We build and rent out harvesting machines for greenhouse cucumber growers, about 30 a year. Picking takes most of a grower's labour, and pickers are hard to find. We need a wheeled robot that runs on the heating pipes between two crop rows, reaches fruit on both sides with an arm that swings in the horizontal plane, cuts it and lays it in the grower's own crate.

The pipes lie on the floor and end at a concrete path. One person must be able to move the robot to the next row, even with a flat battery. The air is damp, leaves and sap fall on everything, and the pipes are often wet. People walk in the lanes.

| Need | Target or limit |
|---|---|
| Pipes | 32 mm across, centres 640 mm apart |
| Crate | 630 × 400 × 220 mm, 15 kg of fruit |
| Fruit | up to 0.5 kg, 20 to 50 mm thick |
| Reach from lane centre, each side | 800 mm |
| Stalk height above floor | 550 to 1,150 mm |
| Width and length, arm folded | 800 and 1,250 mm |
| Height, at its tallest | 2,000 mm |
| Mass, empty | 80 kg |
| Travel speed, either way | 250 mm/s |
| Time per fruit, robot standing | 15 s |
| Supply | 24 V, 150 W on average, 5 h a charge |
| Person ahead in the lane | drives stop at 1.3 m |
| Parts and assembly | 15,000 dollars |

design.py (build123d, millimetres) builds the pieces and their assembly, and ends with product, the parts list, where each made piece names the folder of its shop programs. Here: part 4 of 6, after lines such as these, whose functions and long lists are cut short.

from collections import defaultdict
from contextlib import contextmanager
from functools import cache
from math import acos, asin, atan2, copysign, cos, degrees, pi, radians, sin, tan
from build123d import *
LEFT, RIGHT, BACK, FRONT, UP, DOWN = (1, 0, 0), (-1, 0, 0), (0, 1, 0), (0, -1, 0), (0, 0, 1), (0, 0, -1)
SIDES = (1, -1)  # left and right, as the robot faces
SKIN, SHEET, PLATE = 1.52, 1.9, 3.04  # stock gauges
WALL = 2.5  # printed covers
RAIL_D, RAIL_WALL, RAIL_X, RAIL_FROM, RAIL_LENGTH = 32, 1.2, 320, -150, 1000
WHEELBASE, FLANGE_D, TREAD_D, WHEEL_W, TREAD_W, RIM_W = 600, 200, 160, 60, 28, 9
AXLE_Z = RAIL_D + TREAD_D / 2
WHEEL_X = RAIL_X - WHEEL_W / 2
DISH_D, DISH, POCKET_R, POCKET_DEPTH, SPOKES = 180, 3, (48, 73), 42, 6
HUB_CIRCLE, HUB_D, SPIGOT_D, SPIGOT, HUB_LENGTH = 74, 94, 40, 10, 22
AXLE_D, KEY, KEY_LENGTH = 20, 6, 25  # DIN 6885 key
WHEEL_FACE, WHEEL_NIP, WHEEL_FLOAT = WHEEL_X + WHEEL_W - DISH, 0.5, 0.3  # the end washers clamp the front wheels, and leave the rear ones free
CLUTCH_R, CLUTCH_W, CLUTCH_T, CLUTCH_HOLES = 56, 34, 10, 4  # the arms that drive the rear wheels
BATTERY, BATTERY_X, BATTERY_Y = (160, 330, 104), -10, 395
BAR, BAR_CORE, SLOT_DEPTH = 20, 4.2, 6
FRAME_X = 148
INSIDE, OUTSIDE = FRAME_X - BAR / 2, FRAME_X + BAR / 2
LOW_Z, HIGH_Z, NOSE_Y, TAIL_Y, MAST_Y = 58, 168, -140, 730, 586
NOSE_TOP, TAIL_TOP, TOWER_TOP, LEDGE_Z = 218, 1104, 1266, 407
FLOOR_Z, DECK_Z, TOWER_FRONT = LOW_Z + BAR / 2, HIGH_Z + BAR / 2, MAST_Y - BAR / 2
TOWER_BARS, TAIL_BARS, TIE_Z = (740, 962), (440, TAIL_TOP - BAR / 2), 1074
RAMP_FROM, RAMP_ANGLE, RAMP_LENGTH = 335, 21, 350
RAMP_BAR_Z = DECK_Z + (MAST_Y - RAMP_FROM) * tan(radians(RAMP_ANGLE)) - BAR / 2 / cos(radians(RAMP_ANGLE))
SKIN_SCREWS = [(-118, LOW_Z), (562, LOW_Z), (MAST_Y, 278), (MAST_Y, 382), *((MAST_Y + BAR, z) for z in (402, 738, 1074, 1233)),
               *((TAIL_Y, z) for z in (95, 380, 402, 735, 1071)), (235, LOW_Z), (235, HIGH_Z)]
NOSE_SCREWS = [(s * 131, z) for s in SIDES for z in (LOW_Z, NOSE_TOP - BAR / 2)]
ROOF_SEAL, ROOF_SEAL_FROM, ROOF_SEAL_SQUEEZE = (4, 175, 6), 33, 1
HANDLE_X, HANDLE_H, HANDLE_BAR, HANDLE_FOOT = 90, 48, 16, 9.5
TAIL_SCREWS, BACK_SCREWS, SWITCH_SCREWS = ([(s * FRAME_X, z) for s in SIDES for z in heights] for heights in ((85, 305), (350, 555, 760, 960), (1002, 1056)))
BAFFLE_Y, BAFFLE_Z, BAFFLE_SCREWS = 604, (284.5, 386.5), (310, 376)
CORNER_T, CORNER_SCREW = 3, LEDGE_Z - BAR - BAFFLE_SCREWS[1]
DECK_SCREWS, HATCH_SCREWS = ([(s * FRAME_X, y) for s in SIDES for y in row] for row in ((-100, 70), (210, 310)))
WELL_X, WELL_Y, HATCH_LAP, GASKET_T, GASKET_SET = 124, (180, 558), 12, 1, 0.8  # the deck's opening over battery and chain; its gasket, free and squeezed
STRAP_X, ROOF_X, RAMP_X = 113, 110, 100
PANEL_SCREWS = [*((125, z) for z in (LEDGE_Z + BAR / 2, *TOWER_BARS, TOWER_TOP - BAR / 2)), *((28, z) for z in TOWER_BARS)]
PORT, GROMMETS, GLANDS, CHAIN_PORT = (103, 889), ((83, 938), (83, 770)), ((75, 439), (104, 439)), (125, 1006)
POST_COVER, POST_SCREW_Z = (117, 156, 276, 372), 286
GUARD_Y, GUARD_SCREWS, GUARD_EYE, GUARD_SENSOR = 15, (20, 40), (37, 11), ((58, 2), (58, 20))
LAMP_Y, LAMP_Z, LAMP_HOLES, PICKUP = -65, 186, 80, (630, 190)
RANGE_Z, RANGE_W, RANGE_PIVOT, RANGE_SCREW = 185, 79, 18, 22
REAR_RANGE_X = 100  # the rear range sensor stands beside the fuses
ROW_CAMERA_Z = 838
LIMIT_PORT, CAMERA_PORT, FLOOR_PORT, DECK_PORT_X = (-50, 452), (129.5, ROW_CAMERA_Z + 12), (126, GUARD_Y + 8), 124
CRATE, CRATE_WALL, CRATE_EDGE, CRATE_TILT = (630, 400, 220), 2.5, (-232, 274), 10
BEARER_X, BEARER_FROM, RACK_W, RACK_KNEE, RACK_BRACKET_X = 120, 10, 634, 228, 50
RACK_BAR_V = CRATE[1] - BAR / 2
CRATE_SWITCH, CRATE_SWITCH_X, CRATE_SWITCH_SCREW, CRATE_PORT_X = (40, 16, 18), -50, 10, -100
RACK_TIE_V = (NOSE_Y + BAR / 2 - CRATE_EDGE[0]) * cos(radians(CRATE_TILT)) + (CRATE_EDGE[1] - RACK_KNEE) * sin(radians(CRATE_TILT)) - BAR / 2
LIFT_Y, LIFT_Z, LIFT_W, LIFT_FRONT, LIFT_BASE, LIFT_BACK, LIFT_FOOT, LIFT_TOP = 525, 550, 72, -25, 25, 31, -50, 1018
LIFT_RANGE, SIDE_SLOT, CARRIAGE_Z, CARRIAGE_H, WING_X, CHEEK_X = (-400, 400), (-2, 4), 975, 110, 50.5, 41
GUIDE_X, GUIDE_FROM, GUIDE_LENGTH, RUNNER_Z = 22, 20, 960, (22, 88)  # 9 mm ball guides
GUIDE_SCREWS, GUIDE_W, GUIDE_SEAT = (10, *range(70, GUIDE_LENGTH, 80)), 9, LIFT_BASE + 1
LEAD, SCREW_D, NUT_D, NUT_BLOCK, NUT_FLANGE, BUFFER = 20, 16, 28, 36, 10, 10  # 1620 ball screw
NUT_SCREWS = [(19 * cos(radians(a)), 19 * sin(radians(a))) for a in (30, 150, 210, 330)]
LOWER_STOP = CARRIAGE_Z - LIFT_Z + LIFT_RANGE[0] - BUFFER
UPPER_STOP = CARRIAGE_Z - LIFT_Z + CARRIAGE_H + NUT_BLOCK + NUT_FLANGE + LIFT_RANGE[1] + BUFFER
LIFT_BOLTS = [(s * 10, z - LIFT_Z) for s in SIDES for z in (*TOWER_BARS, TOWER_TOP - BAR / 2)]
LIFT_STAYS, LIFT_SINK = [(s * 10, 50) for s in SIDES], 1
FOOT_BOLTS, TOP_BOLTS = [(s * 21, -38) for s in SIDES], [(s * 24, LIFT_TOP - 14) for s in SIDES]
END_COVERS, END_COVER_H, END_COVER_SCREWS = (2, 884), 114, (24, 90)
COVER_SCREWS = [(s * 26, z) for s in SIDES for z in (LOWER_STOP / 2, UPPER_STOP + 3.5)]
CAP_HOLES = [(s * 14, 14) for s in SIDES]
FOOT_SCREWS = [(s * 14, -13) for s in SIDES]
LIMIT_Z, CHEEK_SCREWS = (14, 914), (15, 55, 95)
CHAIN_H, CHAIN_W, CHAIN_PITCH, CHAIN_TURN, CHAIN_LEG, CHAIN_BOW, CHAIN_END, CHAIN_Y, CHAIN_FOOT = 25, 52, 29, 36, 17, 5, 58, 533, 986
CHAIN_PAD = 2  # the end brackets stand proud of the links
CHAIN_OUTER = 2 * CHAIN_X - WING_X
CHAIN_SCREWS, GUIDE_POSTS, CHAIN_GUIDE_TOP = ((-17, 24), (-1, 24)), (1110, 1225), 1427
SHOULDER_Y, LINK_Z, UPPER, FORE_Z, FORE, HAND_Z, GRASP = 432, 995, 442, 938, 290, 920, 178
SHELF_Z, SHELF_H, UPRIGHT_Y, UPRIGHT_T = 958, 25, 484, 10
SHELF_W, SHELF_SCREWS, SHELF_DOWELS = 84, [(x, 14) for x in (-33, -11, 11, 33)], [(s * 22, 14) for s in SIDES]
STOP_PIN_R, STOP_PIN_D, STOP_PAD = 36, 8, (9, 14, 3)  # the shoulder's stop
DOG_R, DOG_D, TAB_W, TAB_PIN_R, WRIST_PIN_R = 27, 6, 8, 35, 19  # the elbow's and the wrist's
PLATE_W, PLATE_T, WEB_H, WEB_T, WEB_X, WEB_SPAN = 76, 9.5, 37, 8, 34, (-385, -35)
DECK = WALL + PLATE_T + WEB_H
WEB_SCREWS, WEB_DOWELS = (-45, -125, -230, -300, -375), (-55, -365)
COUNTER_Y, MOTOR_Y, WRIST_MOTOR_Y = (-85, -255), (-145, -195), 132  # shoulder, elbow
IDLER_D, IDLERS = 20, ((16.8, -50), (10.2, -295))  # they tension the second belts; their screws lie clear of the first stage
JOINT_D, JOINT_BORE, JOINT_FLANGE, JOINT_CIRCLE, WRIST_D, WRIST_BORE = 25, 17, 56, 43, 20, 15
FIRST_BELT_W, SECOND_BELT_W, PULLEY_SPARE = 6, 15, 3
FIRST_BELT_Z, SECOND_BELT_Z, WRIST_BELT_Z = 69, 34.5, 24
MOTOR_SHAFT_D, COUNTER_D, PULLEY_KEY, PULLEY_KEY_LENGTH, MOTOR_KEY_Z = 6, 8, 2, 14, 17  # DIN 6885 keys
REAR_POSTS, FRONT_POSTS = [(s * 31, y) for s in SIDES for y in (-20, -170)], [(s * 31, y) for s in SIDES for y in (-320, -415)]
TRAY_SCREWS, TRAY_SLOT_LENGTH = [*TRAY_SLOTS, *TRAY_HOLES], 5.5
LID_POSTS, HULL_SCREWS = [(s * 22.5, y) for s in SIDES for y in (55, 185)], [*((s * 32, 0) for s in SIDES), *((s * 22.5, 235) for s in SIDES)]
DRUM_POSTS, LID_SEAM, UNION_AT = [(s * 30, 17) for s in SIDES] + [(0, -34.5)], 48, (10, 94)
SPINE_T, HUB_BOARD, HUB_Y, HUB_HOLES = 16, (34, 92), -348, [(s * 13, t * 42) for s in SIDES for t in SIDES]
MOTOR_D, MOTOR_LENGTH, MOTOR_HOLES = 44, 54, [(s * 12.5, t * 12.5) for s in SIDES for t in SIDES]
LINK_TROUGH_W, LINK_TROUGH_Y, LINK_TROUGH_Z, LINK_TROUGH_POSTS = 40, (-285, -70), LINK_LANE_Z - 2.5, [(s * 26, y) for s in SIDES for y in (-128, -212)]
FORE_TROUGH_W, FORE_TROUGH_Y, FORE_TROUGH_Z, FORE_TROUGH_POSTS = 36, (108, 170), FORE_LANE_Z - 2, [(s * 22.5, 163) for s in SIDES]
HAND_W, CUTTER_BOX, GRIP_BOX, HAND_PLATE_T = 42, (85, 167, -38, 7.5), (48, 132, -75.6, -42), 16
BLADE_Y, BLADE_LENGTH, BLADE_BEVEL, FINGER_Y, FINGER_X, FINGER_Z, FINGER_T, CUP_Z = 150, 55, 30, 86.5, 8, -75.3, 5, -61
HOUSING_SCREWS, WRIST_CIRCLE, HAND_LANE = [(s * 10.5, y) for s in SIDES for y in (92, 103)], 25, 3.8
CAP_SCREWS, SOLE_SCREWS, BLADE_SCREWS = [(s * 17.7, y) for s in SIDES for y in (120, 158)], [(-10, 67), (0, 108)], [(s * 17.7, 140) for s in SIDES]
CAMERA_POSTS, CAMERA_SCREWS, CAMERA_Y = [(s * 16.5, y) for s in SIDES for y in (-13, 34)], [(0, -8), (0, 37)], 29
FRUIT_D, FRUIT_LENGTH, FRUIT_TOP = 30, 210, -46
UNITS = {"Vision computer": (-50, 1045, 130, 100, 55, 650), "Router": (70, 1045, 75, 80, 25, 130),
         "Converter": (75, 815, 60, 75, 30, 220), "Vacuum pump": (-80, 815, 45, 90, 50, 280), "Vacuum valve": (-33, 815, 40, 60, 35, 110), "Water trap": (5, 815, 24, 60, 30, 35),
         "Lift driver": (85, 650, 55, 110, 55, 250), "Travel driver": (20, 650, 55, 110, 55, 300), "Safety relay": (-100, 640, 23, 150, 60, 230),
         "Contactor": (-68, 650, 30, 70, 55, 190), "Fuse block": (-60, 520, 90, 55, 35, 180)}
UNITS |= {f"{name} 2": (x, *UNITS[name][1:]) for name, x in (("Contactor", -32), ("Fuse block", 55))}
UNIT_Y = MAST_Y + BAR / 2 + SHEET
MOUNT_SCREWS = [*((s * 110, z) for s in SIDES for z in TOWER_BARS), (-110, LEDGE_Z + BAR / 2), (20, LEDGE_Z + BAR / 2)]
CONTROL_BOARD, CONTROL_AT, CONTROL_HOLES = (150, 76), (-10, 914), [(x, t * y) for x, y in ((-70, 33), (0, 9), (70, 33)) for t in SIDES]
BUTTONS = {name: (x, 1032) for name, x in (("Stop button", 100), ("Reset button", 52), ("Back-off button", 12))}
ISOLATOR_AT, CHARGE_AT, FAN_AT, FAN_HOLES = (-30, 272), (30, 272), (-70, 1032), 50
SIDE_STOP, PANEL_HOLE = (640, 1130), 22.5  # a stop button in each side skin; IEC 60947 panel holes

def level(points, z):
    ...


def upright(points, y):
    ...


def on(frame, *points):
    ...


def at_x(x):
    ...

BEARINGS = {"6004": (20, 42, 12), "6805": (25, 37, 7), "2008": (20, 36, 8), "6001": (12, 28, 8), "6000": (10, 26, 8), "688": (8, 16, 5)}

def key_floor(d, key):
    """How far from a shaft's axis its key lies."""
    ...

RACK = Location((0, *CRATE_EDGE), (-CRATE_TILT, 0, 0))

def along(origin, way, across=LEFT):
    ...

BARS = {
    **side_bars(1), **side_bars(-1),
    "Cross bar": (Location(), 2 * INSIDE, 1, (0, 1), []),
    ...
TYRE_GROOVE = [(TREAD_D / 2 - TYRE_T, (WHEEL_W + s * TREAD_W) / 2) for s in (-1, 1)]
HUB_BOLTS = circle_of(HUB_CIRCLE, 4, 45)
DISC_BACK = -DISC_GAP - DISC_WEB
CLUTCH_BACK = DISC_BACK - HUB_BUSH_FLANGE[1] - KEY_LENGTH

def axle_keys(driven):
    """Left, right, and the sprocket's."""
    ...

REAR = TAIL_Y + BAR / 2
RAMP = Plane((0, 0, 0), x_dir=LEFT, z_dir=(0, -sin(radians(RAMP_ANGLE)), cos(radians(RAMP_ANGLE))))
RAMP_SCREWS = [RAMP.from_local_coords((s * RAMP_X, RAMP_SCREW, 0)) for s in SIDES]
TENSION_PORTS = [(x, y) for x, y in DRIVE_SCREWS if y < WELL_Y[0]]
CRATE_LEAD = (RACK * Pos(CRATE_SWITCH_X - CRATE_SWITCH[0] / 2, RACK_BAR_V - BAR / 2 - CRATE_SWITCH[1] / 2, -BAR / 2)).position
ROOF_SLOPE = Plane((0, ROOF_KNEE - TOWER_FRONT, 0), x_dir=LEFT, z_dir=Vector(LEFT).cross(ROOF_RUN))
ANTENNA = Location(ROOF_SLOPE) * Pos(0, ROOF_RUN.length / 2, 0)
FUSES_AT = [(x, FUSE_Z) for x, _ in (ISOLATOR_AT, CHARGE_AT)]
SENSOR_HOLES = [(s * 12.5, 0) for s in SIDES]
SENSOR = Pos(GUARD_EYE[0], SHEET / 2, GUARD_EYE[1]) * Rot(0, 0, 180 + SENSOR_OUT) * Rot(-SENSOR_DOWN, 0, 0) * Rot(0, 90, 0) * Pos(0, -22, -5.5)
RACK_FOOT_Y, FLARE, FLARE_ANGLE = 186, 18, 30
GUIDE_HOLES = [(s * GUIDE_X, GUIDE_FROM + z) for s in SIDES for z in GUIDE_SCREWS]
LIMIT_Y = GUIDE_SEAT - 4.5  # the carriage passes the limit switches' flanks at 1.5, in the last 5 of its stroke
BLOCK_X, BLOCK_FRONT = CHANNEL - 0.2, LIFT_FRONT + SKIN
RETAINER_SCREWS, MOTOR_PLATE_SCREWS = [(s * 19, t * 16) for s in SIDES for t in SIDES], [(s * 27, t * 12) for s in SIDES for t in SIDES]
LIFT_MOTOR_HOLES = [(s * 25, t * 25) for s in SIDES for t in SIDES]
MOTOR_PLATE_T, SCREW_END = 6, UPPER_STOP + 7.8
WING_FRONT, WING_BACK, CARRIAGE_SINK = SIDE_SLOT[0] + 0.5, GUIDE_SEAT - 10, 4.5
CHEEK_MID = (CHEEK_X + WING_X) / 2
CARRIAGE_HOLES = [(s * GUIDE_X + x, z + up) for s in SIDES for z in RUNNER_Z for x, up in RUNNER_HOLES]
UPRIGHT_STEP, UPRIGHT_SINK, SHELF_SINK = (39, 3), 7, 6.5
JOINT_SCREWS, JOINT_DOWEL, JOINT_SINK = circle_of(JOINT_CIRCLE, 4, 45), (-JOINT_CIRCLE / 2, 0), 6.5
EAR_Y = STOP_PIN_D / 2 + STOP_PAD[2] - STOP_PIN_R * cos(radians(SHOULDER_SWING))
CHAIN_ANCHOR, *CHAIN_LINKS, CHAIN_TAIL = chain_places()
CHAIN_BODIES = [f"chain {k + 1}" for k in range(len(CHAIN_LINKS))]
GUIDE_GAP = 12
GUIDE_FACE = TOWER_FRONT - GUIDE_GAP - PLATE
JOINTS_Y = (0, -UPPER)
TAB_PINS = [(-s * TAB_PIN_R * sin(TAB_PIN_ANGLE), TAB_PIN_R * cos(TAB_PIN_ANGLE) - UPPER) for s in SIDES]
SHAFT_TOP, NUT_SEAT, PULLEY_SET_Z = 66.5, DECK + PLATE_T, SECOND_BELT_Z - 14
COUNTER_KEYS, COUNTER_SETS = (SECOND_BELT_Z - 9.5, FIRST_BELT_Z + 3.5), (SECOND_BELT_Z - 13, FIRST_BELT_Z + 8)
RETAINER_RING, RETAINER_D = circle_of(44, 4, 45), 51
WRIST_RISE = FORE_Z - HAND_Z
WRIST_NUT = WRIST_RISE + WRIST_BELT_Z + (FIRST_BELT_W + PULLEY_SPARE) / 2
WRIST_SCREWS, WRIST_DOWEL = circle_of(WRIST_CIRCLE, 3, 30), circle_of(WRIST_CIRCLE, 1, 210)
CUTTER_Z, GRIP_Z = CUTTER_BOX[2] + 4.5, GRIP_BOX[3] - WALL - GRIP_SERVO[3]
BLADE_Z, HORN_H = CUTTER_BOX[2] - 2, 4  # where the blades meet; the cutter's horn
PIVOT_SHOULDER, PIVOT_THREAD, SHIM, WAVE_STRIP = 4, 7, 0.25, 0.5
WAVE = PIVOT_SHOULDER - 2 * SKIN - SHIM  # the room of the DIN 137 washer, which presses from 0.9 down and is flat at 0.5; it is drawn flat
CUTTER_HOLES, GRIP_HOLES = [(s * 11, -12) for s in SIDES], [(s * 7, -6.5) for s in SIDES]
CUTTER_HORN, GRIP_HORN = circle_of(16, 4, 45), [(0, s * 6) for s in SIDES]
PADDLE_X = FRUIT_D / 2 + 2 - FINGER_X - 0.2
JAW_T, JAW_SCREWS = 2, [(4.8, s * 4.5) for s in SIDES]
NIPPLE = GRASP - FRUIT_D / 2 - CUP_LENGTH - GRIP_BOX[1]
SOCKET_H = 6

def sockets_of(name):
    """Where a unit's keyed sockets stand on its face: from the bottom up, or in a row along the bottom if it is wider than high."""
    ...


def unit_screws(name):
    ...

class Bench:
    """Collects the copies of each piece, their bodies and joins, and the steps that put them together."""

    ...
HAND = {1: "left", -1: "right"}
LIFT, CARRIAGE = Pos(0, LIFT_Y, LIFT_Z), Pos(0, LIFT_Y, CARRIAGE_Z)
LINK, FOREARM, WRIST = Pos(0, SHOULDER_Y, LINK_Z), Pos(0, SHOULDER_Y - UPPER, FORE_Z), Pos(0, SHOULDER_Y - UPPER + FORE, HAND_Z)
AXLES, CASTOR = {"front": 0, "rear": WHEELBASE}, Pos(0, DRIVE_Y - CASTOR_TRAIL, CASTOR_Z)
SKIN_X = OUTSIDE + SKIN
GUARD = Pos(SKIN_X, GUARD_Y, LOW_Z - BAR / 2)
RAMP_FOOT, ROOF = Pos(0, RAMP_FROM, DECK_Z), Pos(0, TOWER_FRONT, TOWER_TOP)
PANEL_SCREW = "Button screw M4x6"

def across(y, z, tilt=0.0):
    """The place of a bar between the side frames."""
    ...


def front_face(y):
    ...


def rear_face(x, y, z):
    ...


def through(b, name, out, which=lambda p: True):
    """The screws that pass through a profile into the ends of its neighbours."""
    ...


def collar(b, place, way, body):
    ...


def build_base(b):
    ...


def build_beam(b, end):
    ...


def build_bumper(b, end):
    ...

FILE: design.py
def build_tower(b):
    for s in SIDES:
        with b.group(f"{HAND[s]} mast"):
            b.bar(f"Top rail {HAND[s]}")
            b.bar(f"Mast {HAND[s]}")
            through(b, f"Top rail {HAND[s]}", DOWN)
        b.step([f"@{HAND[s]} mast"])
        through(b, f"Top rail {HAND[s]}", UP)
    b.bar("Cross bar", across(MAST_Y, RAMP_BAR_Z, RAMP_ANGLE), *[across(MAST_Y, z) for z in TOWER_BARS], way=FRONT)
    b.bar("Wide cross bar", across(MAST_Y, LEDGE_Z), way=FRONT)
    top = b.bar("Top bar")[0]
    through(b, "Top bar", UP)
    for s in SIDES:
        through(b, f"Mast {HAND[s]}", (s, 0, 0))
        b.join(b.facing("End cap", [(s * OUTSIDE, MAST_Y, TOWER_TOP - BAR / 2)], (s, 0, 0)), top, "press")
        b.bar("Tower tie", along((s * FRAME_X, MAST_Y + 1.5 * BAR, TIE_Z), BACK), way=BACK)
        through(b, f"Mast {HAND[s]}", FRONT)
    with b.group("electronics"):
        plate = b.put("Mounting plate", front_face(UNIT_Y))[0]
        b.join(b.put("Slot grommet", rear_face(LIMIT_PORT[0], UNIT_Y, LIMIT_PORT[1]), way=BACK), plate, "press")
        ears = [(UNITS[name][0], UNITS[name][1] + z) for name in UNITS for _, z in unit_screws(name)]
        corners = [(CONTROL_AT[0] + x, CONTROL_AT[1] + z) for x, z in CONTROL_HOLES]
        for d, points in ((4, ears), (3, corners)):
            b.join(b.facing(f"Clinch nut M{d}", upright(points, UNIT_Y - SHEET), FRONT), plate, "press")
        for name, (x, z, *_) in UNITS.items():
            b.put(name.removesuffix(" 2"), rear_face(x, UNIT_Y, z), way=BACK, travel=80)
        b.facing(PANEL_SCREW, upright(ears, UNIT_Y + 2), BACK)
        b.facing("Board spacer", upright(corners, UNIT_Y), BACK)
        b.put("Control board", rear_face(CONTROL_AT[0], UNIT_Y + 5, CONTROL_AT[1]), way=BACK)
        b.facing("Cap screw M3x10", upright(corners, UNIT_Y + 6.6), BACK)
    b.step(["@electronics"], BACK, 160)
    b.bolts(PANEL_SCREW, upright(MOUNT_SCREWS, UNIT_Y - SHEET), BACK, SHEET)
    for end, post, way, y, heights in (("front", "Nose post", FRONT, NOSE_Y, [NOSE_TOP - BAR / 2]), ("rear", "Tail post", BACK, TAIL_Y, TAIL_BARS)):
        build_beam(b, end)
        with b.group(f"{end} frame"):
            b.bar(f"{post} left")
            b.bar("Cross bar", *[across(y, z) for z in heights], way=RIGHT)
            if end == "front":
                b.bar("Wide cross bar", across(y, LOW_Z + BAR / 2), way=RIGHT)
            b.step([f"@{end} beam"], RIGHT)
            b.bar(f"{post} right", way=RIGHT)
            for s in SIDES:
                through(b, f"{post} {HAND[s]}", (s, 0, 0))
        b.step([f"@{end} frame"], way)
        for s in SIDES:
            through(b, f"{post} {HAND[s]}", way)


def build_range_sensor(b, place):
    """The place lies in a sheet's outer face, and its y runs inward."""
    b.use(place, "chassis")
    bracket = b.put("Range bracket", way=FRONT)[0]
    b.join(b.facing("Grommet", [(0, -SHEET, 0)], FRONT, travel=50), bracket, "press")
    b.facing("Button screw M4x8", [(s * RANGE_SCREW, -SHEET, 0) for s in SIDES], FRONT)
    b.facing("Nut M4", [(s * RANGE_SCREW, SKIN, 0) for s in SIDES], BACK)
    b.put("Range sensor", Pos(0, -RANGE_PIVOT, 0), way=FRONT)
    for s in SIDES:
        b.facing("Cap screw M6x10", [(s * (RANGE_W / 2 + SHEET), -RANGE_PIVOT, 0)], (s, 0, 0))
    b.use(Location(), "chassis")


def build_panels(b):
    nose = NOSE_Y - BAR / 2
    with b.group("nose"):
        b.put("Nose plate", front_face(nose))
        build_range_sensor(b, Pos(0, nose - SKIN, RANGE_Z))
    b.step(["@nose"], FRONT)
    b.bolts(PANEL_SCREW, upright(NOSE_SCREWS, nose), FRONT, SKIN)
    build_bumper(b, "front")
    with b.group("tail"):
        b.put("Back plate", front_face(REAR + SKIN))
        build_range_sensor(b, Pos(REAR_RANGE_X, REAR + SKIN, RANGE_Z) * Rot(0, 0, 180))
        for name, (x, z) in zip(("Main fuse", "Charge fuse", "Isolator", "Charge socket"), (*FUSES_AT, ISOLATOR_AT, CHARGE_AT)):
            b.put(name, rear_face(x, REAR + SKIN, z), way=BACK)
            b.facing("Panel nut", [(x, REAR, z)], FRONT, travel=40)
    b.step(["@tail"], BACK)
    b.bolts(PANEL_SCREW, upright(TAIL_SCREWS, REAR), BACK, SKIN)
    build_bumper(b, "rear")
    with b.group("switches"):
        b.put("Switch panel", front_face(REAR + SKIN))
        for name, (x, z) in BUTTONS.items():
            b.put(name, rear_face(x, REAR + SKIN, z), way=BACK)
            b.facing("Panel nut", [(x, REAR, z)], FRONT, travel=40)
        b.put("Fan", along((FAN_AT[0], REAR, FAN_AT[1]), FRONT), way=FRONT)
        corners = [(FAN_AT[0] + s * FAN_HOLES / 2, FAN_AT[1] + t * FAN_HOLES / 2) for s in SIDES for t in SIDES]
        b.put("Fan guard", along((FAN_AT[0], REAR - 15, FAN_AT[1]), FRONT), way=FRONT)
        b.facing("Button screw M4x25", upright(corners, REAR + SKIN), BACK)
        b.facing("Nut M4", upright(corners, REAR - 16.6), FRONT)
    b.step(["@switches"], BACK)
    b.bolts(PANEL_SCREW, upright(SWITCH_SCREWS, REAR), BACK, SKIN)
    b.put("Back panel", front_face(REAR + SKIN), path=[[0, 5.5, -15], [0, 60, 0]])
    b.bolts(PANEL_SCREW, upright(BACK_SCREWS, REAR), BACK, SKIN)
    deck = b.put("Deck", RAMP_FOOT, path=[[0, 0, 45], [0, -900, 0]])[0]
    b.join(b.facing("Grommet", level([*((s * DECK_PORT_X, LAMP_Y) for s in SIDES), (CRATE_PORT_X, CRATE_LEAD.Y)], DECK_Z + SKIN), UP), deck, "press")
    b.join(b.facing("Hole plug", level(TENSION_PORTS, DECK_Z + SKIN), UP), deck, "press")
    b.bolts(PANEL_SCREW, level(DECK_SCREWS, DECK_Z), UP, SKIN)
    b.put("Baffle", way=FRONT)
    for s in SIDES:
        b.bolts(PANEL_SCREW, [(s * INSIDE, MAST_Y, BAFFLE_SCREWS[0])], (-s, 0, 0), SKIN)
        b.put("Corner bracket", along((s * (INSIDE - SKIN), MAST_Y, LEDGE_Z - BAR), (0, -s, 0), (-s, 0, 0)), way=FRONT)
        b.bolts("Button screw M4x8", [(s * (INSIDE - SKIN - CORNER_SCREW), MAST_Y, LEDGE_Z - BAR)], DOWN, CORNER_T)
        b.bolts("Button screw M4x10", [(s * INSIDE, MAST_Y, BAFFLE_SCREWS[1])], (-s, 0, 0), SKIN + CORNER_T)
    with b.group("left panel"):
        panel = b.put("Tower panel left", front_face(TOWER_FRONT))[0]
        b.join(b.facing("Port plug", upright([PORT], TOWER_FRONT - SKIN), FRONT) + b.facing("Hole plug", upright(GROMMETS, TOWER_FRONT - SKIN), FRONT), panel, "press")
        b.join(b.facing("Grommet", upright([CAMERA_PORT], TOWER_FRONT - SKIN), FRONT), panel, "press")
        b.join(b.put("Slot grommet", along(*upright([CHAIN_PORT], TOWER_FRONT - SKIN), FRONT, UP), way=FRONT), panel, "press")
        b.facing("Gland", upright(GLANDS, TOWER_FRONT - SKIN), FRONT)
        b.facing("Gland nut", upright(GLANDS, TOWER_FRONT), BACK)
    b.step(["@left panel"], FRONT)
    panel = b.put("Tower panel right", front_face(TOWER_FRONT), way=FRONT)[0]
    b.join(b.put("Slot grommet", along(*upright([LIMIT_PORT], TOWER_FRONT - SKIN), FRONT), way=FRONT), panel, "press")
    b.put("Post cover", along((FRAME_X, TOWER_FRONT, POST_SCREW_Z), FRONT), along((-FRAME_X, TOWER_FRONT - SKIN, POST_SCREW_Z), BACK, RIGHT), way=FRONT)
    b.bolts(PANEL_SCREW, [(s * x, TOWER_FRONT, z) for s in SIDES for x, z in [*PANEL_SCREWS, (FRAME_X, POST_SCREW_Z)]], FRONT, SKIN)
    with b.group("row camera"):
        b.put("Camera bracket", Pos(FRAME_X, TOWER_FRONT, ROW_CAMERA_Z))
        b.put("Row camera", along((FRAME_X - 9.5, TOWER_FRONT - 20, ROW_CAMERA_Z + 12), RIGHT, BACK), way=RIGHT)
        b.facing("Button screw M3x6", [(FRAME_X - 9.5 + SKIN, TOWER_FRONT - 20, ROW_CAMERA_Z + 12 + s * 10) for s in SIDES], LEFT)
    b.step(["@row camera"], FRONT)
    b.bolts(PANEL_SCREW, [(FRAME_X, TOWER_FRONT, ROW_CAMERA_Z + s * 24) for s in SIDES], FRONT, SKIN)
    with b.group("roof"):
        roof, out = b.put("Roof", ROOF)[0], ROOF_SLOPE.z_dir
        b.join(b.put("Roof seal", *[ROOF * Location(ROOF_SLOPE) * Pos(s * (OUTSIDE + ROOF_SEAL_SQUEEZE - ROOF_SEAL[0] / 2), ROOF_SEAL_FROM, 0) for s in SIDES], way=-out), roof, "glue")
        b.put("Antenna", ROOF * ANTENNA * Pos(0, 0, SKIN), way=out)
        b.facing("Thin nut M12", [(ROOF * ANTENNA).position], -out)
    b.step(["@roof"], UP, 200)
    b.bolts(PANEL_SCREW, [(s * ROOF_X, MAST_Y, TOWER_TOP) for s in SIDES], UP, SKIN)
    b.bolts(PANEL_SCREW, [(s * ROOF_X, REAR, TAIL_BARS[1]) for s in SIDES], BACK, SKIN)
    b.put("Push handle", rear_face(0, REAR + SKIN, TAIL_BARS[1]), way=BACK)
    b.bolts("Cap screw M5x16", [(s * HANDLE_X, REAR, TAIL_BARS[1]) for s in SIDES], BACK, SKIN + HANDLE_FOOT, HANDLE_H + 20)


def build_lift(b):
    b.bar("Backbone", way=FRONT)
    b.use(LIFT, "chassis")
    rise, nut_z = CARRIAGE_Z - LIFT_Z, CARRIAGE_Z - LIFT_Z + CARRIAGE_H + NUT_BLOCK
    b.put("Lift body", way=FRONT)
    b.bolts("Flat screw M5x30", upright(LIFT_BOLTS, LIFT_BACK + BAR), FRONT, LIFT_BACK + BAR - LIFT_BASE - LIFT_SINK)
    b.bolts("Flat screw M5x10", upright(LIFT_STAYS, LIFT_BACK), FRONT, LIFT_BACK - LIFT_BASE - LIFT_SINK)
    for s in SIDES:
        b.step([b.copy("Guide rail", Pos(s * GUIDE_X, GUIDE_SEAT, GUIDE_FROM)), *(b.copy("Guide runner", Pos(s * GUIDE_X, GUIDE_SEAT, rise + z), "carriage") for z in RUNNER_Z)], FRONT)
    b.facing("Cap screw M3x8", upright(GUIDE_HOLES, GUIDE_SEAT - 3), FRONT)
    b.put("Carriage", Pos(0, 0, rise), way=FRONT, body="carriage")
    b.facing("Cap screw M3x16", [(x, WING_FRONT + CARRIAGE_SINK, rise + z) for x, z in CARRIAGE_HOLES], FRONT, "carriage")
    b.put("Nut bracket", Pos(0, 0, rise + CARRIAGE_H), way=FRONT, body="carriage")
    b.facing("Cap screw M4x30", [(s * 22, 4, nut_z - 15) for s in SIDES], UP, "carriage")
    with b.group("lift foot"):
        foot = b.put("Foot block")[0]
        for z in (-16, -8):
            b.bearing("6001", Pos(0, 0, z), foot, "lift screw", UP)
        b.put("Bearing retainer")
        b.facing("Cap screw M4x16", level(RETAINER_SCREWS, LOWER_STOP - 8), UP)
        b.facing("Buffer", [(s * 22, 7, LOWER_STOP) for s in SIDES], UP)
        b.facing("Button screw M3x5", upright(FOOT_SCREWS, LIFT_FRONT), FRONT)
    b.step(["@lift foot"], FRONT)
    b.facing("Cap screw M5x45", upright(FOOT_BOLTS, LIFT_FRONT + 10), FRONT)
    b.step([b.copy("Ball screw", body="lift screw"), b.copy("Ball nut", Pos(0, 0, nut_z), "carriage")], UP, 1060)
    b.facing("Cap screw M5x20", level(NUT_SCREWS, nut_z + NUT_FLANGE), UP, "carriage")
    b.facing("Thin nut M12", [(0, 0, -16)], DOWN, "lift screw", 40)
    b.put("Coupling", Pos(0, 0, -48), way=DOWN, body="lift screw")
    b.put("Motor plate", Pos(0, 0, LIFT_FOOT - MOTOR_PLATE_T), way=DOWN, travel=20)
    b.facing("Cap screw M3x8", level(MOTOR_PLATE_SCREWS, LIFT_FOOT - MOTOR_PLATE_T + 3.2), DOWN)
    face = LIFT_FOOT - MOTOR_PLATE_T
    b.step([b.copy("Lift motor", Pos(0, 0, face)), b.copy("Lift shaft", Pos(0, 0, face) * Rot(0, 0, 180), "lift screw")], path=[[0, 0, -25], [0, -100, 0]])
    b.put("Cap screw M4x12", *[along(p, DOWN) for p in level(LIFT_MOTOR_HOLES, face - 7)], path=[[0, 0, -128], [0, -400, 0]])
    b.facing("Set screw M4x6", [(-10.5, 0, z) for z in (-43.5, -29.5)], RIGHT, "lift screw", 30)
    b.unit("Bearing 6000 outer", "Bearing 6000 inner", Pos(0, 0, UPPER_STOP), "lift screw", UP)
    b.facing("Washer M6", [(0, 0, UPPER_STOP + 8)], UP, "lift screw")
    b.facing("Button screw M6x12", [(0, 0, UPPER_STOP + 9.6)], UP, "lift screw")
    with b.group("lift head"):
        b.put("Top block", Pos(0, 0, UPPER_STOP))
        b.facing("Buffer", [(s * 17.5, 0, UPPER_STOP) for s in SIDES], DOWN)
    b.step(["@lift head"])
    b.facing("Cap screw M5x45", upright(TOP_BOLTS, BLOCK_FRONT + 8.5), FRONT)
    with b.group("lift cover"):
        cover = b.put("Lift cover")[0]
        for s in SIDES:
            b.join(b.facing("Clinch nut M3", [(s * (LIFT_W / 2 - SKIN), -12, z + up) for z in END_COVERS for up in END_COVER_SCREWS], (-s, 0, 0)), cover, "press")
    b.step(["@lift cover"], FRONT)
    b.facing("Button screw M3x8", upright(COVER_SCREWS, LIFT_FRONT), FRONT)
    b.put("Lift cap", Pos(0, 0, LIFT_TOP))
    b.facing("Button screw M3x8", level(CAP_HOLES, LIFT_TOP + SHEET), UP)
    b.put("End cover", *[Pos(0, 0, z) for z in END_COVERS], way=FRONT)
    for s in SIDES:
        b.facing("Button screw M3x5", [(s * (LIFT_W / 2 + 2), -12, z + up) for z in END_COVERS for up in END_COVER_SCREWS], (s, 0, 0))
    b.put("Limit switch", *[along((-LIFT_W / 2, LIMIT_Y, z + 16), RIGHT, DOWN) for z in LIMIT_Z], way=RIGHT)
    b.facing("Button screw M3x12", [(-LIFT_W / 2 - 9, LIMIT_Y, z) for z in LIMIT_Z], RIGHT)
    b.use(Location(), "carriage")
    b.put("Cheek", *[CARRIAGE * Pos(s * CHEEK_MID, 0, 0) for s in SIDES], way=FRONT)
    with b.group("shoulder bracket"):
        shelf = b.put("Shelf", Pos(0, SHOULDER_Y, SHELF_Z))[0]
        b.join(b.facing("Dowel 6x16", [(x, UPRIGHT_Y - 8, SHELF_Z + z) for x, z in SHELF_DOWELS], BACK), shelf, "press")
        b.join(b.facing("Dowel 4x12", on(Pos(0, SHOULDER_Y, SHELF_Z), (*JOINT_DOWEL, SHELF_H - 6)), UP), shelf, "press")
        b.join(b.put("Stop pad", *[along((s * (SHELF_W - STOP_PAD[0]) / 2, SHOULDER_Y + EAR_Y, SHELF_Z + SHELF_H - STOP_PAD[1] / 2), FRONT) for s in SIDES], way=FRONT), shelf, "glue")
        b.put("Upright", Pos(0, UPRIGHT_Y, SHELF_Z), way=BACK)
        b.facing("Cap screw M6x16", [(x, UPRIGHT_Y + UPRIGHT_T - SHELF_SINK, SHELF_Z + z) for x, z in SHELF_SCREWS], BACK)
    b.step(["@shoulder bracket"], FRONT)
    b.facing("Cap screw M4x45", [(s * CHEEK_MID, UPRIGHT_Y + UPRIGHT_SINK, CARRIAGE_Z + z) for s in SIDES for z in CHEEK_SCREWS], FRONT)


def arm_motor(b, joint, place):
    """A motor with its pulley already on, raised into its slots."""
    body = f"{joint} rotor"
    belt = FIRST_BELT_Z - DECK if joint != "wrist" else WRIST_BELT_Z - WALL
    with b.group(f"{joint} motor"):
        b.unit("Arm motor", "Arm motor shaft", place, body, UP)
        b.put("Pulley key", place * along((key_floor(MOTOR_SHAFT_D, PULLEY_KEY), 0, MOTOR_KEY_Z), LEFT, UP), way=Plane(place).x_dir, travel=20, body=body)
        b.put("Motor pulley", place * Pos(0, 0, belt), body=body)
        b.facing("Set screw M3x5", [(place * Pos(key_floor(MOTOR_SHAFT_D, PULLEY_KEY) + PULLEY_KEY + 5, 0, belt - 7.5)).position], tuple(Plane(place).x_dir), body)
    b.step([f"@{joint} motor"], DOWN, 80)
    b.facing("Cap screw M3x8", [(place * Pos(x, y, 4)).position for x, y in MOTOR_HOLES], UP)

def build_upper_link(b):
    b.use(LINK, "upper link")
    shafts = list(zip(("shoulder", "elbow"), JOINTS_Y, COUNTER_Y, MOTOR_Y, ("carriage", "forearm")))
    webs, key_x = [(s * WEB_X, y) for s in SIDES for y in WEB_SCREWS], key_floor(COUNTER_D, PULLEY_KEY)
    with b.group("motor deck"):
        plate = b.put("Upper plate", Pos(0, 0, DECK))[0]
        for joint, y, counter, motor, shaft in shafts:
            b.bearing("6805", Pos(0, y, NUT_SEAT - 7), plate, shaft, UP)
            b.bearing("688", Pos(0, counter, NUT_SEAT - 7), plate, f"{joint} countershaft", UP)
            arm_motor(b, joint, Pos(0, motor, DECK))
    with b.group("upper link"):
        plate = b.put("Lower plate", Pos(0, 0, WALL))[0]
        b.join(b.facing("Stop pin", [(0, -STOP_PIN_R, WALL + PLATE_T)], DOWN, travel=40) + b.facing("Dowel 6x16", level(TAB_PINS, WALL), UP), plate, "press")
        for s in SIDES:
            with b.group(f"{HAND[s]} web"):
                web = b.put("Link web", Pos(s * WEB_X, 0, WALL + PLATE_T))[0]
                for z, out in ((WALL + PLATE_T + 6, DOWN), (DECK - 6, UP)):
                    b.join(b.facing("Dowel 4x12", [(s * WEB_X, y, z) for y in WEB_DOWELS], out), web, "press")
            b.step([f"@{HAND[s]} web"])
        b.facing("Cap screw M3x12", level(webs, WALL + 3.5), DOWN)
        for joint, y, counter, motor, shaft in shafts:
            b.bearing("6805", Pos(0, y, WALL), plate, shaft, DOWN)
            b.bearing("688", Pos(0, counter, WALL + 2), plate, f"{joint} countershaft", DOWN)
            b.put("Countershaft", Pos(0, counter, 0), way=DOWN, travel=90, body=f"{joint} countershaft")
        b.put("Link tray", way=DOWN)
        b.facing("Button screw M3x8", level(TRAY_SCREWS, 0), DOWN)
        for joint, y, counter, motor, shaft in shafts:
            b.put(f"{joint.title()} shaft", Pos(0, y, 0), way=DOWN, travel=90, body=shaft)
            b.put("Joint spacer", Pos(0, y, WALL + 7), travel=70, body=shaft)
            with b.group(f"{joint} pulley"):
                pulley = b.put("Joint pulley", Pos(0, y, SECOND_BELT_Z), body=shaft)[0]
                if joint == "elbow":
                    b.join(b.facing("Dowel 6x24", [(0, y - DOG_R, WALL + PLATE_T + 0.5)], UP, shaft, 40), pulley, "press")
            if joint == "elbow":
                b.put("Stop ring", Pos(0, y, WALL + PLATE_T), travel=70, body="elbow stop")
            b.step([f"@{joint} pulley"], UP, 70)
            for out in (LEFT, BACK):
                b.put("Set screw M5x8", along(Vector(0, y, PULLEY_SET_Z) + Vector(out) * (JOINT_D / 2 - 1 + 8), out, UP), body=shaft, path=[[40 * v for v in out], [0, 0, 80]])
            body = f"{joint} countershaft"
            b.put("Counter spacer", Pos(0, counter, WALL + 7), travel=80, body=body)
            b.put("Pulley key", along((key_x, counter, COUNTER_KEYS[0]), LEFT, UP), body=body, path=[[10, 0, 0], [0, 0, 80]])
            for name, z in (("Pinion pulley", SECOND_BELT_Z), ("Counter spacer", SECOND_BELT_Z + (SECOND_BELT_W + PULLEY_SPARE) / 2)):
                b.put(name, Pos(0, counter, z), travel=80, body=body)
            b.put(f"{joint.title()} belt", Pos(0, 0, SECOND_BELT_Z), in_place="wound")  # all belts are endless, and slipped over their pulleys' flanges
        b.step(["@motor deck"], UP, 90)
        b.facing("Cap screw M3x12", level(webs, NUT_SEAT - 3.5), UP)
        for joint, y, counter, motor, shaft in shafts:
            body = f"{joint} countershaft"
            b.put("Locknut", Pos(0, y, NUT_SEAT), body=shaft)
            b.put("Counter spacer", Pos(0, counter, NUT_SEAT - 2), body=body)
            b.put("Pulley key", along((key_x, counter, COUNTER_KEYS[1]), LEFT, UP), way=LEFT, body=body)
            b.put("Counter pulley", along((0, counter, FIRST_BELT_Z), DOWN), body=body)
            b.facing("Set screw M4x4", [(key_x + PULLEY_KEY + 4, counter, z) for z in COUNTER_SETS], LEFT, body, 45)
            b.put("Motor belt", along((0, counter, FIRST_BELT_Z), UP, (motor - counter, 0, 0)), in_place="wound")
        corners = [(x, HUB_Y + y) for x, y in HUB_HOLES]
        b.facing("Board spacer", level(corners, NUT_SEAT), UP)
        b.put("Hub board", Pos(0, HUB_Y, NUT_SEAT + 5))
        b.facing("Cap screw M3x12", level(corners, NUT_SEAT + 6.6), UP)
        for joint, idler in zip(("shoulder", "elbow"), IDLERS):  # last, through the left web's windows; each is pressed into its belt and locked there
            place = Pos(*idler, DECK)
            b.step([b.copy("Idler post", place), b.copy("Idler roller", place, f"{joint} idler")], path=[[2.8, 0, 0], [0, 0, -5.6], [0.3, -26, 0], [60, 0, 0]])
        b.facing("Washer M4", level(IDLERS, NUT_SEAT), UP, travel=40)
        b.facing("Button screw M4x16", level(IDLERS, NUT_SEAT + 0.8), UP, travel=50)
        b.put("Link trough")
        b.facing("Cap screw M3x10", level(LINK_TROUGH_POSTS, NUT_SEAT + 3), UP, travel=50)
    b.step(["@upper link"], UP, 40)
    b.facing("Cap screw M5x25", level(JOINT_SCREWS, SHELF_Z + JOINT_SINK - LINK_Z), DOWN, "carriage")


def build_forearm(b):
    b.use(FOREARM, "forearm")
    top, wheel = WALL + SPINE_T, along((0, FORE, WRIST_BELT_Z), UP, BACK)
    with b.group("forearm"):
        spine = b.put("Forearm spine", Pos(0, 0, WALL))[0]
        b.join(b.facing("Dowel 4x12", [(*JOINT_DOWEL, top - 6)], UP), spine, "press")
        b.put("Hose union", Pos(*UNION_AT, WALL), way=DOWN)
        b.bearing("2008", Pos(0, FORE, WALL), spine, "hand", DOWN)
        b.put("Wrist retainer", Pos(0, FORE, WALL - SHEET), way=DOWN)
        b.facing("Button screw M3x8", [(x, FORE + y, WALL - SHEET) for x, y in RETAINER_RING], DOWN)
        shaft = b.put("Wrist shaft", Pos(0, FORE, -WRIST_RISE), way=DOWN, body="hand")[0]
        b.join(b.facing("Dowel 3x8", [(x, FORE + y, 4 - WRIST_RISE) for x, y in WRIST_DOWEL], DOWN, "hand"), shaft, "press")
        b.put("Wrist spacer", Pos(0, FORE, WALL + BEARINGS["2008"][2]), body="hand")
        with b.group("wrist pulley"):
            pulley = b.put("Wrist pulley", wheel, body="hand")[0]
            b.join(b.facing("Dowel 4x12", [(0, FORE - WRIST_PIN_R, top - 3.5)], UP, "hand"), pulley, "press")
        b.step(["@wrist pulley"])
        b.put("Wrist locknut", Pos(0, FORE, WRIST_NUT - WRIST_RISE), body="hand")
        b.facing("Set screw M4x6", [(0, FORE + WRIST_D / 2 - 0.5 + 6, WRIST_BELT_Z)], BACK, "hand", 30)
        arm_motor(b, "wrist", along((0, WRIST_MOTOR_Y, WALL), UP, FRONT))
        b.put("Wrist belt", Pos(0, 0, WRIST_BELT_Z), in_place="wound")
        b.put("Forearm trough")
        b.facing("Cap screw M3x10", level(FORE_TROUGH_POSTS, top + 3), UP, travel=45)
        for lid, posts in (("Forearm lid", LID_POSTS), ("Drum lid", DRUM_POSTS)):
            b.put(lid)
            b.facing("Cap screw M3x10", level(posts, top + 3), UP, travel=45)
    b.step(["@forearm"], DOWN, 60)
    b.facing("Cap screw M5x16", level(JOINT_SCREWS, WALL + JOINT_SINK), DOWN)
    b.put("Forearm hull", way=DOWN, travel=120)
    b.facing("Button screw M3x8", level(HULL_SCREWS, 0), DOWN, travel=80)


def build_hand(b):
    b.use(WRIST, "hand")
    low = -HAND_PLATE_T - 25
    with b.group("hand"):
        housing = b.put("Hand housing")[0]
        b.unit("Grip servo", "Grip horn", Pos(FINGER_X, FINGER_Y, GRIP_Z), "left finger", DOWN)
        b.facing("Cap screw M2x6", [(FINGER_X + x, FINGER_Y + y, GRIP_BOX[3]) for x, y in GRIP_HOLES], UP)
        b.join(b.put("Finger pin", Pos(-FINGER_X, FINGER_Y, FINGER_Z), way=DOWN), housing, "glue")
        for s in SIDES:
            body = f"{HAND[s]} finger"
            with b.group(body):
                b.put(f"Finger {HAND[s]}", Pos(s * FINGER_X, FINGER_Y, FINGER_Z), body=body)
                tip = along((s * (FINGER_X + PADDLE_X), GRASP, FINGER_Z), UP, (s, 0, 0))
                jaw = b.put("Jaw", tip, body=body)[0]
                b.facing("Cap screw M2x8", on(tip, *level(JAW_SCREWS, FINGER_T + 3)), UP, body)
                b.join(b.put("Finger pad", along((s * (FINGER_X + PADDLE_X), GRASP, FINGER_Z - 2), (-s, 0, 0), BACK), way=(-s, 0, 0), body=body), jaw, "glue")
            b.step([f"@{body}"], DOWN)
        b.facing("Cap screw M2x5", [(FINGER_X + x, FINGER_Y + y, FINGER_Z + 2.2) for x, y in GRIP_HORN], DOWN, "left finger")
        b.put("Hand sole", way=DOWN)
        b.facing("Tapping screw 2.9x9.5", level(SOLE_SCREWS, GRIP_BOX[2] - WALL), DOWN)
        b.unit("Cutter servo", "Cutter horn", Pos(0, BLADE_Y, CUTTER_Z), "blade", UP, 60)
        b.facing("Cap screw M2x3", [(x, BLADE_Y + y, CUTTER_Z - HORN_H) for x, y in CUTTER_HORN], DOWN, "blade")
        with b.group("scissors"):
            b.put("Fixed blade", Pos(0, BLADE_Y, BLADE_Z - SKIN))
            b.put("Moving blade", Pos(0, BLADE_Y, BLADE_Z), body="blade")
            b.put("Blade pivot", Pos(0, BLADE_Y, BLADE_Z + SKIN), body="blade")
            for name, below in (("Pivot shim", 0), ("Wave washer M5", SHIM), ("Washer M4", SHIM + WAVE), ("Lock nut M4", SHIM + WAVE + 0.8)):
                b.facing(name, [(0, BLADE_Y, BLADE_Z - SKIN - below)], DOWN, "blade")
        b.step(["@scissors"], path=[[0, 0, -5], [0, 80, 0]])
        b.facing("Tapping screw 2.9x9.5", level(BLADE_SCREWS, BLADE_Z - SKIN), DOWN)
        b.join(b.put("Nipple insert", along((0, GRIP_BOX[1], CUP_Z), BACK), way=BACK, travel=80), housing, "press")
        nipple = b.facing("Cup nipple", [(0, GRIP_BOX[1], CUP_Z)], BACK, travel=80)[0]
        b.join(b.facing("Suction cup", [(0, GRIP_BOX[1] + NIPPLE, CUP_Z)], BACK, travel=60), nipple, "press")
        b.put("Hand plate")
        b.facing("Tapping screw 2.9x25", level(HOUSING_SCREWS, 0), UP)
        b.put("Hand cap")
        b.facing("Tapping screw 2.9x9.5", level(CAP_SCREWS, CUTTER_BOX[3] + WALL), UP)
        b.facing("Cap screw M2.5x14", [(x, BLADE_Y + y, CUTTER_BOX[3] + WALL) for x, y in CUTTER_HOLES], UP)
    with b.group("hand camera"):
        b.put("Camera plate", Pos(0, 0, low - SHEET))
        b.put("Hand camera", Pos(0, CAMERA_Y, low))
        b.facing("Button screw M3x5", level(CAMERA_SCREWS, low - SHEET), DOWN)
        b.facing("Camera spacer", level(CAMERA_POSTS, low), UP, travel=30)
    b.step(["@hand"], DOWN)
    b.facing("Cap screw M3x16", level(WRIST_SCREWS, 7 - HAND_PLATE_T), DOWN)
    b.step(["@hand camera"], FRONT, 110)
    b.facing("Cap screw M3x35", level(CAMERA_POSTS, low - SHEET), DOWN)


def build_arm(b):
    build_upper_link(b)
    for cover, posts in (("Motor cover", REAR_POSTS), ("Elbow cover", FRONT_POSTS)):
        b.put(cover, travel=110)
        b.facing("Cap screw M3x10", level(posts, NUT_SEAT + 3), UP, travel=50)
    build_forearm(b)
    build_hand(b)
    b.use(Location(), "chassis")
    b.put("Chain tail", CHAIN_TAIL, way=LEFT, body="carriage")
    b.facing("Button screw M4x12", [(WING_X + CHAIN_PAD + 3, CHAIN_Y + y, CHAIN_FOOT + z) for y, z in CHAIN_SCREWS], LEFT, "carriage")
    with b.group("chain guide"):
        guide = b.put("Chain guide", Pos(CHAIN_OUTER, GUIDE_FACE, CHAIN_FOOT))[0]
        b.join(b.facing("Clinch nut M4", [(CHAIN_OUTER + PLATE, CHAIN_Y + y, CHAIN_FOOT + z) for y, z in CHAIN_SCREWS], LEFT), guide, "press")
        b.put("Chain anchor", CHAIN_ANCHOR, way=RIGHT)
        b.facing("Button screw M4x10", [(CHAIN_OUTER - CHAIN_PAD - 3, CHAIN_Y + y, CHAIN_FOOT + z) for y, z in CHAIN_SCREWS], RIGHT)
    b.facing("Spacer", [(FRAME_X, TOWER_FRONT, z) for z in GUIDE_POSTS], FRONT)
    b.step(["@chain guide"], FRONT, 100)
    b.bolts("Flat screw M4x20", [(FRAME_X, TOWER_FRONT, z) for z in GUIDE_POSTS], FRONT, GUIDE_GAP + PLATE)
    for place, body in zip(CHAIN_LINKS, CHAIN_BODIES):
        b.put("Chain link", place, body=body, in_place="opened")


def build_wheel(b, end, s):
    axle, driven, face = f"{end} axle", end == "rear", WHEEL_W - DISH
    name = f"{end} {HAND[s]} wheel"
    collar(b, along((s * (WHEEL_X + (CLUTCH_BACK if driven else -HUB_LENGTH)), AXLES[end], AXLE_Z), (-s, 0, 0), UP), (s, 0, 0), axle)
    b.put("Key", Pos(s * axle_keys(driven)[0], AXLES[end], AXLE_Z + key_floor(AXLE_D, KEY)), body=axle)
    b.use(along((s * WHEEL_X, AXLES[end], AXLE_Z), (s, 0, 0), UP), axle)
    if driven:
        with b.group(f"{HAND[s]} clutch"):
            b.put("Clutch arm", Pos(0, 0, CLUTCH_BACK))
            b.unit("Plunger body", "Plunger pin", along((CLUTCH_R, 0, CLUTCH_BACK), DOWN), f"{HAND[s]} plunger", DOWN)
        b.step([f"@{HAND[s]} clutch"], UP, 140)
        with b.group(name):
            disc = b.put("Floor disc", body=name)[0]
            b.join(b.put("Hub bush", Pos(0, 0, DISC_BACK), way=DOWN, body=name), disc, "press")
            wheel = b.put("Rear wheel", body=name)[0]
            b.facing("Cap screw M8x35", level(HUB_BOLTS, DISC_BACK), DOWN, name)
            b.join(b.put("Tyre", Pos(0, 0, TYRE_GROOVE[0][1]), body=name, in_place="wound"), wheel, "press")
    else:
        with b.group(name):
            b.put("Front hub")
            b.put("Front wheel")
            b.facing("Washer M8", level(HUB_BOLTS, face), UP)
            b.facing("Cap screw M8x70", level(HUB_BOLTS, face + 1.6), UP)
    b.step([f"@{name}"], UP, 120)
    b.put("Axle washer", Pos(0, 0, face + WHEEL_FLOAT * driven))
    b.facing("Cap screw M8x20", [(0, 0, face + WHEEL_FLOAT * driven + PLATE)], UP)
    b.use(Location(), "chassis")


def build_sides(b):
    for s in SIDES:
        out, skin = (s, 0, 0), s * SKIN_X
        with b.group(f"{HAND[s]} skin"):
            b.put("Side skin", Location(at_x(OUTSIDE if s > 0 else -SKIN_X)))
            b.facing("Stop button", [(skin, *SIDE_STOP)], out, travel=60)
            b.facing("Panel nut", [(s * OUTSIDE, *SIDE_STOP)], (-s, 0, 0), travel=40)
            b.put("Side lamp", along((skin, LAMP_Y, LAMP_Z), UP, (0, -s, 0)), way=out)
            b.facing("Button screw M3x8", [(s * OUTSIDE, LAMP_Y + t * LAMP_HOLES / 2, LAMP_Z) for t in SIDES], (-s, 0, 0))
            b.facing("Pickup", [(skin, *PICKUP)], out, travel=30)
            b.facing("Thin nut M12", [(skin, *PICKUP)], out, travel=120)
            b.facing("Thin nut M12", [(s * OUTSIDE, *PICKUP)], (-s, 0, 0), travel=20)
        b.step([f"@{HAND[s]} skin"], out, 220)
        b.bolts(PANEL_SCREW, [(s * OUTSIDE, y, z) for y, z in SKIN_SCREWS], out, SKIN)
        if s > 0:
            b.put("Rail guard", GUARD, way=out)
        b.bolts("Button screw M4x8" if s > 0 else PANEL_SCREW, [(s * OUTSIDE, GUARD_Y + y, LOW_Z) for y in GUARD_SCREWS], out, SKIN + SHEET * (s > 0))
        if s > 0:
            with b.group("rail sensor"):
                b.put("Sensor holder", GUARD)
                b.put("Rail sensor", GUARD * SENSOR, way=Plane(SENSOR).z_dir)
                b.facing("Button screw M3x10", on(GUARD * SENSOR, *level(SENSOR_HOLES, -4)), -Plane(SENSOR).z_dir)
            b.step(["@rail sensor"], BACK)
            b.facing("Tapping screw 2.9x9.5", on(GUARD, *upright(GUARD_SENSOR, 0)), FRONT)
        for end in AXLES:
            build_wheel(b, end, s)


def build_battery(b):
    """It goes into the finished robot the way that it is changed."""
    b.put("Battery", Pos(BATTERY_X, BATTERY_Y, FLOOR_Z + SKIN), path=[[0, 0, 20], [0, -30, 0], [0, 0, 135], [0, -75, 0], [0, 0, 80], [520, 0, 0]])
    b.put("Battery strap", Pos(0, BATTERY_Y, FLOOR_Z + SKIN), path=[[0, 0, 200], [520, 0, 0]])
    b.bolts("Cap screw M5x8", [(s * STRAP_X, BATTERY_Y, FLOOR_Z) for s in SIDES], UP, 2 * SKIN, 200)
    for name in ("Hatch gasket", "Hatch"):
        b.put(name, RAMP_FOOT, path=[[0, 0, 45], [0, -110, 60], [560, 0, 0]])
    for points, out in ((level(HATCH_SCREWS, DECK_Z), UP), (on(RAMP_FOOT, *RAMP_SCREWS), tuple(RAMP.z_dir))):
        b.bolts("Button screw M4x8", points, out, 2 * SKIN + GASKET_SET)


def build_rack(b):
    b.use(RACK, "chassis")
    knees = [(s * RACK_BRACKET_X, NOSE_Y + BAR / 2, RACK_KNEE) for s in SIDES]
    with b.group("rack"):
        b.bar("Rack bar")
        bearers = b.bar("Bearer", BARS["Bearer"][0], along((-BEARER_X, BEARER_FROM, -BAR / 2), BACK, RIGHT), way=FRONT)
        through(b, "Rack bar", BACK)
        b.bar("Rack tie", along((BAR / 2 - BEARER_X, RACK_TIE_V, -BAR / 2), LEFT, BACK))
        for s, bearer in zip(SIDES, bearers):
            b.facing("Cap screw M5x25", [(s * (BEARER_X + BAR / 2 - SLOT_DEPTH), RACK_TIE_V, -BAR / 2)], (s, 0, 0))
            b.join(b.facing("End cap", [(s * BEARER_X, BEARER_FROM, -BAR / 2)], FRONT), bearer, "press")
            b.put(f"Crate stop {HAND[s]}", Pos(s * RACK_W / 2, RACK_BAR_V, -BAR / 2), way=(s, 0, 0))
            b.facing("Button screw M5x12", [(s * (RACK_W / 2 + SHEET), RACK_BAR_V, -BAR / 2)], (s, 0, 0))
        b.put("Rack bracket", *[RACK.inverse() * Pos(knee) for knee in knees], way=BACK)
        b.bolts("Button screw M4x8", [(x + s * 16, RACK_TIE_V + BAR / 2, -BAR / 2) for x, _, _ in knees for s in SIDES], BACK, PLATE)
        b.put("Rack foot", *[RACK.inverse() * Pos(s * FRAME_X, RACK_FOOT_Y, DECK_Z + SKIN) for s in SIDES], way=BACK)
        b.bolts("Button screw M4x12", [(s * FRAME_X, CRATE[1], -BAR / 2) for s in SIDES], BACK, 7.5)
        b.put("Crate switch", Pos(CRATE_SWITCH_X, RACK_BAR_V - BAR / 2, -BAR / 2))
        b.bolts("Button screw M4x20", [(CRATE_SWITCH_X + s * CRATE_SWITCH_SCREW, RACK_BAR_V - BAR / 2, -BAR / 2) for s in SIDES], FRONT, CRATE_SWITCH[1])
    b.use(Location(), "chassis")
    b.step(["@rack"], UP, 100)
    b.bolts("Button screw M4x8", [(x + s * 16, y, NOSE_TOP - BAR / 2) for x, y, _ in knees for s in SIDES], BACK, PLATE)
    b.bolts("Button screw M4x12", [(s * FRAME_X, RACK_FOOT_Y, DECK_Z) for s in SIDES], UP, SKIN + 6)
    build_battery(b)
    b.use(RACK, "chassis")
    crate = b.put("Crate", travel=100)[0]
    for bearer in bearers:
        b.join([crate], bearer, "rests")
    b.use(Location(), "chassis")


def build():
    b = Bench()
    b.bodies["rails"] = []
    with b.group("robot"):
        for part in (build_base, build_tower, build_panels, build_lift, build_arm, build_sides, build_rack):
            part(b)
        b.put("Cucumber", WRIST * Pos(0, GRASP, FRUIT_TOP), way=DOWN, body="hand")
    b.put("Rail", *[along((s * RAIL_X, RAIL_FROM, RAIL_D / 2), BACK) for s in SIDES], body="rails")
    b.step(["@robot"], UP, 60)
    return b


# ---------------------------------------------------------------- cables and hoses

# Plugs on the two boards: name: (x, y, pins)
CONTROL_PLUGS = {name: (x, y, pins) for y, row in (
    (-29, (("supply", -58, 2), ("arm", -40, 3), ("drivers", -22, 3), ("pump", -6, 2), ("valve", 7.5, 4), ("fan", 21, 2), ("left lamp", 32, 2), ("right lamp", 43, 2), ("computer", 56, 3))),
    (29, (("back-off", -54, 3), ("rail", -36, 3), ("left pickup", -18, 3), ("lower limit", 0, 3), ("upper limit", 18, 3), ("right pickup", 36, 3), ("stop", 54, 6)))) for name, x, pins in row}
HUB_PLUGS = {name: (0, y, 4) for name, y in (("trunk", 34), ("shoulder", 22), ("elbow", 8), ("wrist", -14), ("hand", -28))}
RISER_Y = 690  # the wiring runs behind the units


def cable(d, *way, finish="black rubber"):
    """A run through corner points, each bent to 3.3 diameters, and along the x axes of planes; a name among them says which body carries those that follow."""
    marks, body = [], "chassis"
    for item in way:
        if isinstance(item, str):
            body = item
        else:
            marks.append((body, item.origin, item.x_dir) if isinstance(item, Plane) else (body, Vector(item), None))
    ways = [(q[1] - p[1]).normalized() for p, q in zip(marks, marks[1:])]
    points = [(*marks[0][:2], ways[0])]
    for (body, p, given), a, c in zip(marks[1:], ways, ways[1:]):
        back = 3.3 * d * tan(radians(a.get_angle(c)) / 2)
        points += [(body, p, given)] if given else [(body, p - a * back, a), (body, p + c * back, c)] if back > 0.01 else [(body, p, a)]
    points.append((*marks[-1][:2], ways[-1]))
    return {"d": d, "finish": finish, "through": [[body, [round(v, 2) for v in p], [round(v, 4) for v in w]] for body, p, w in points]}


def port(name, k):
    """A unit's socket, or a plug of the control board."""
    if name == "board":
        return CONTROL_AT[0] - CONTROL_PLUGS[k][0], UNIT_Y + 6.6, CONTROL_AT[1] + CONTROL_PLUGS[k][1]
    x, z = sockets_of(name)[k]
    return UNITS[name][0] - x, UNIT_Y + UNITS[name][4] + SOCKET_H, UNITS[name][1] + z


def into(x, z, end, d, y=RISER_Y):
    """From a place in the wiring plane, up or down and across, into a socket."""
    square = min(abs(x - end[0]), abs(z - end[2])) > 6.8 * d
    return [(x, y, z), *[(x, y, end[2])] * square, (end[0], y, end[2]), end]
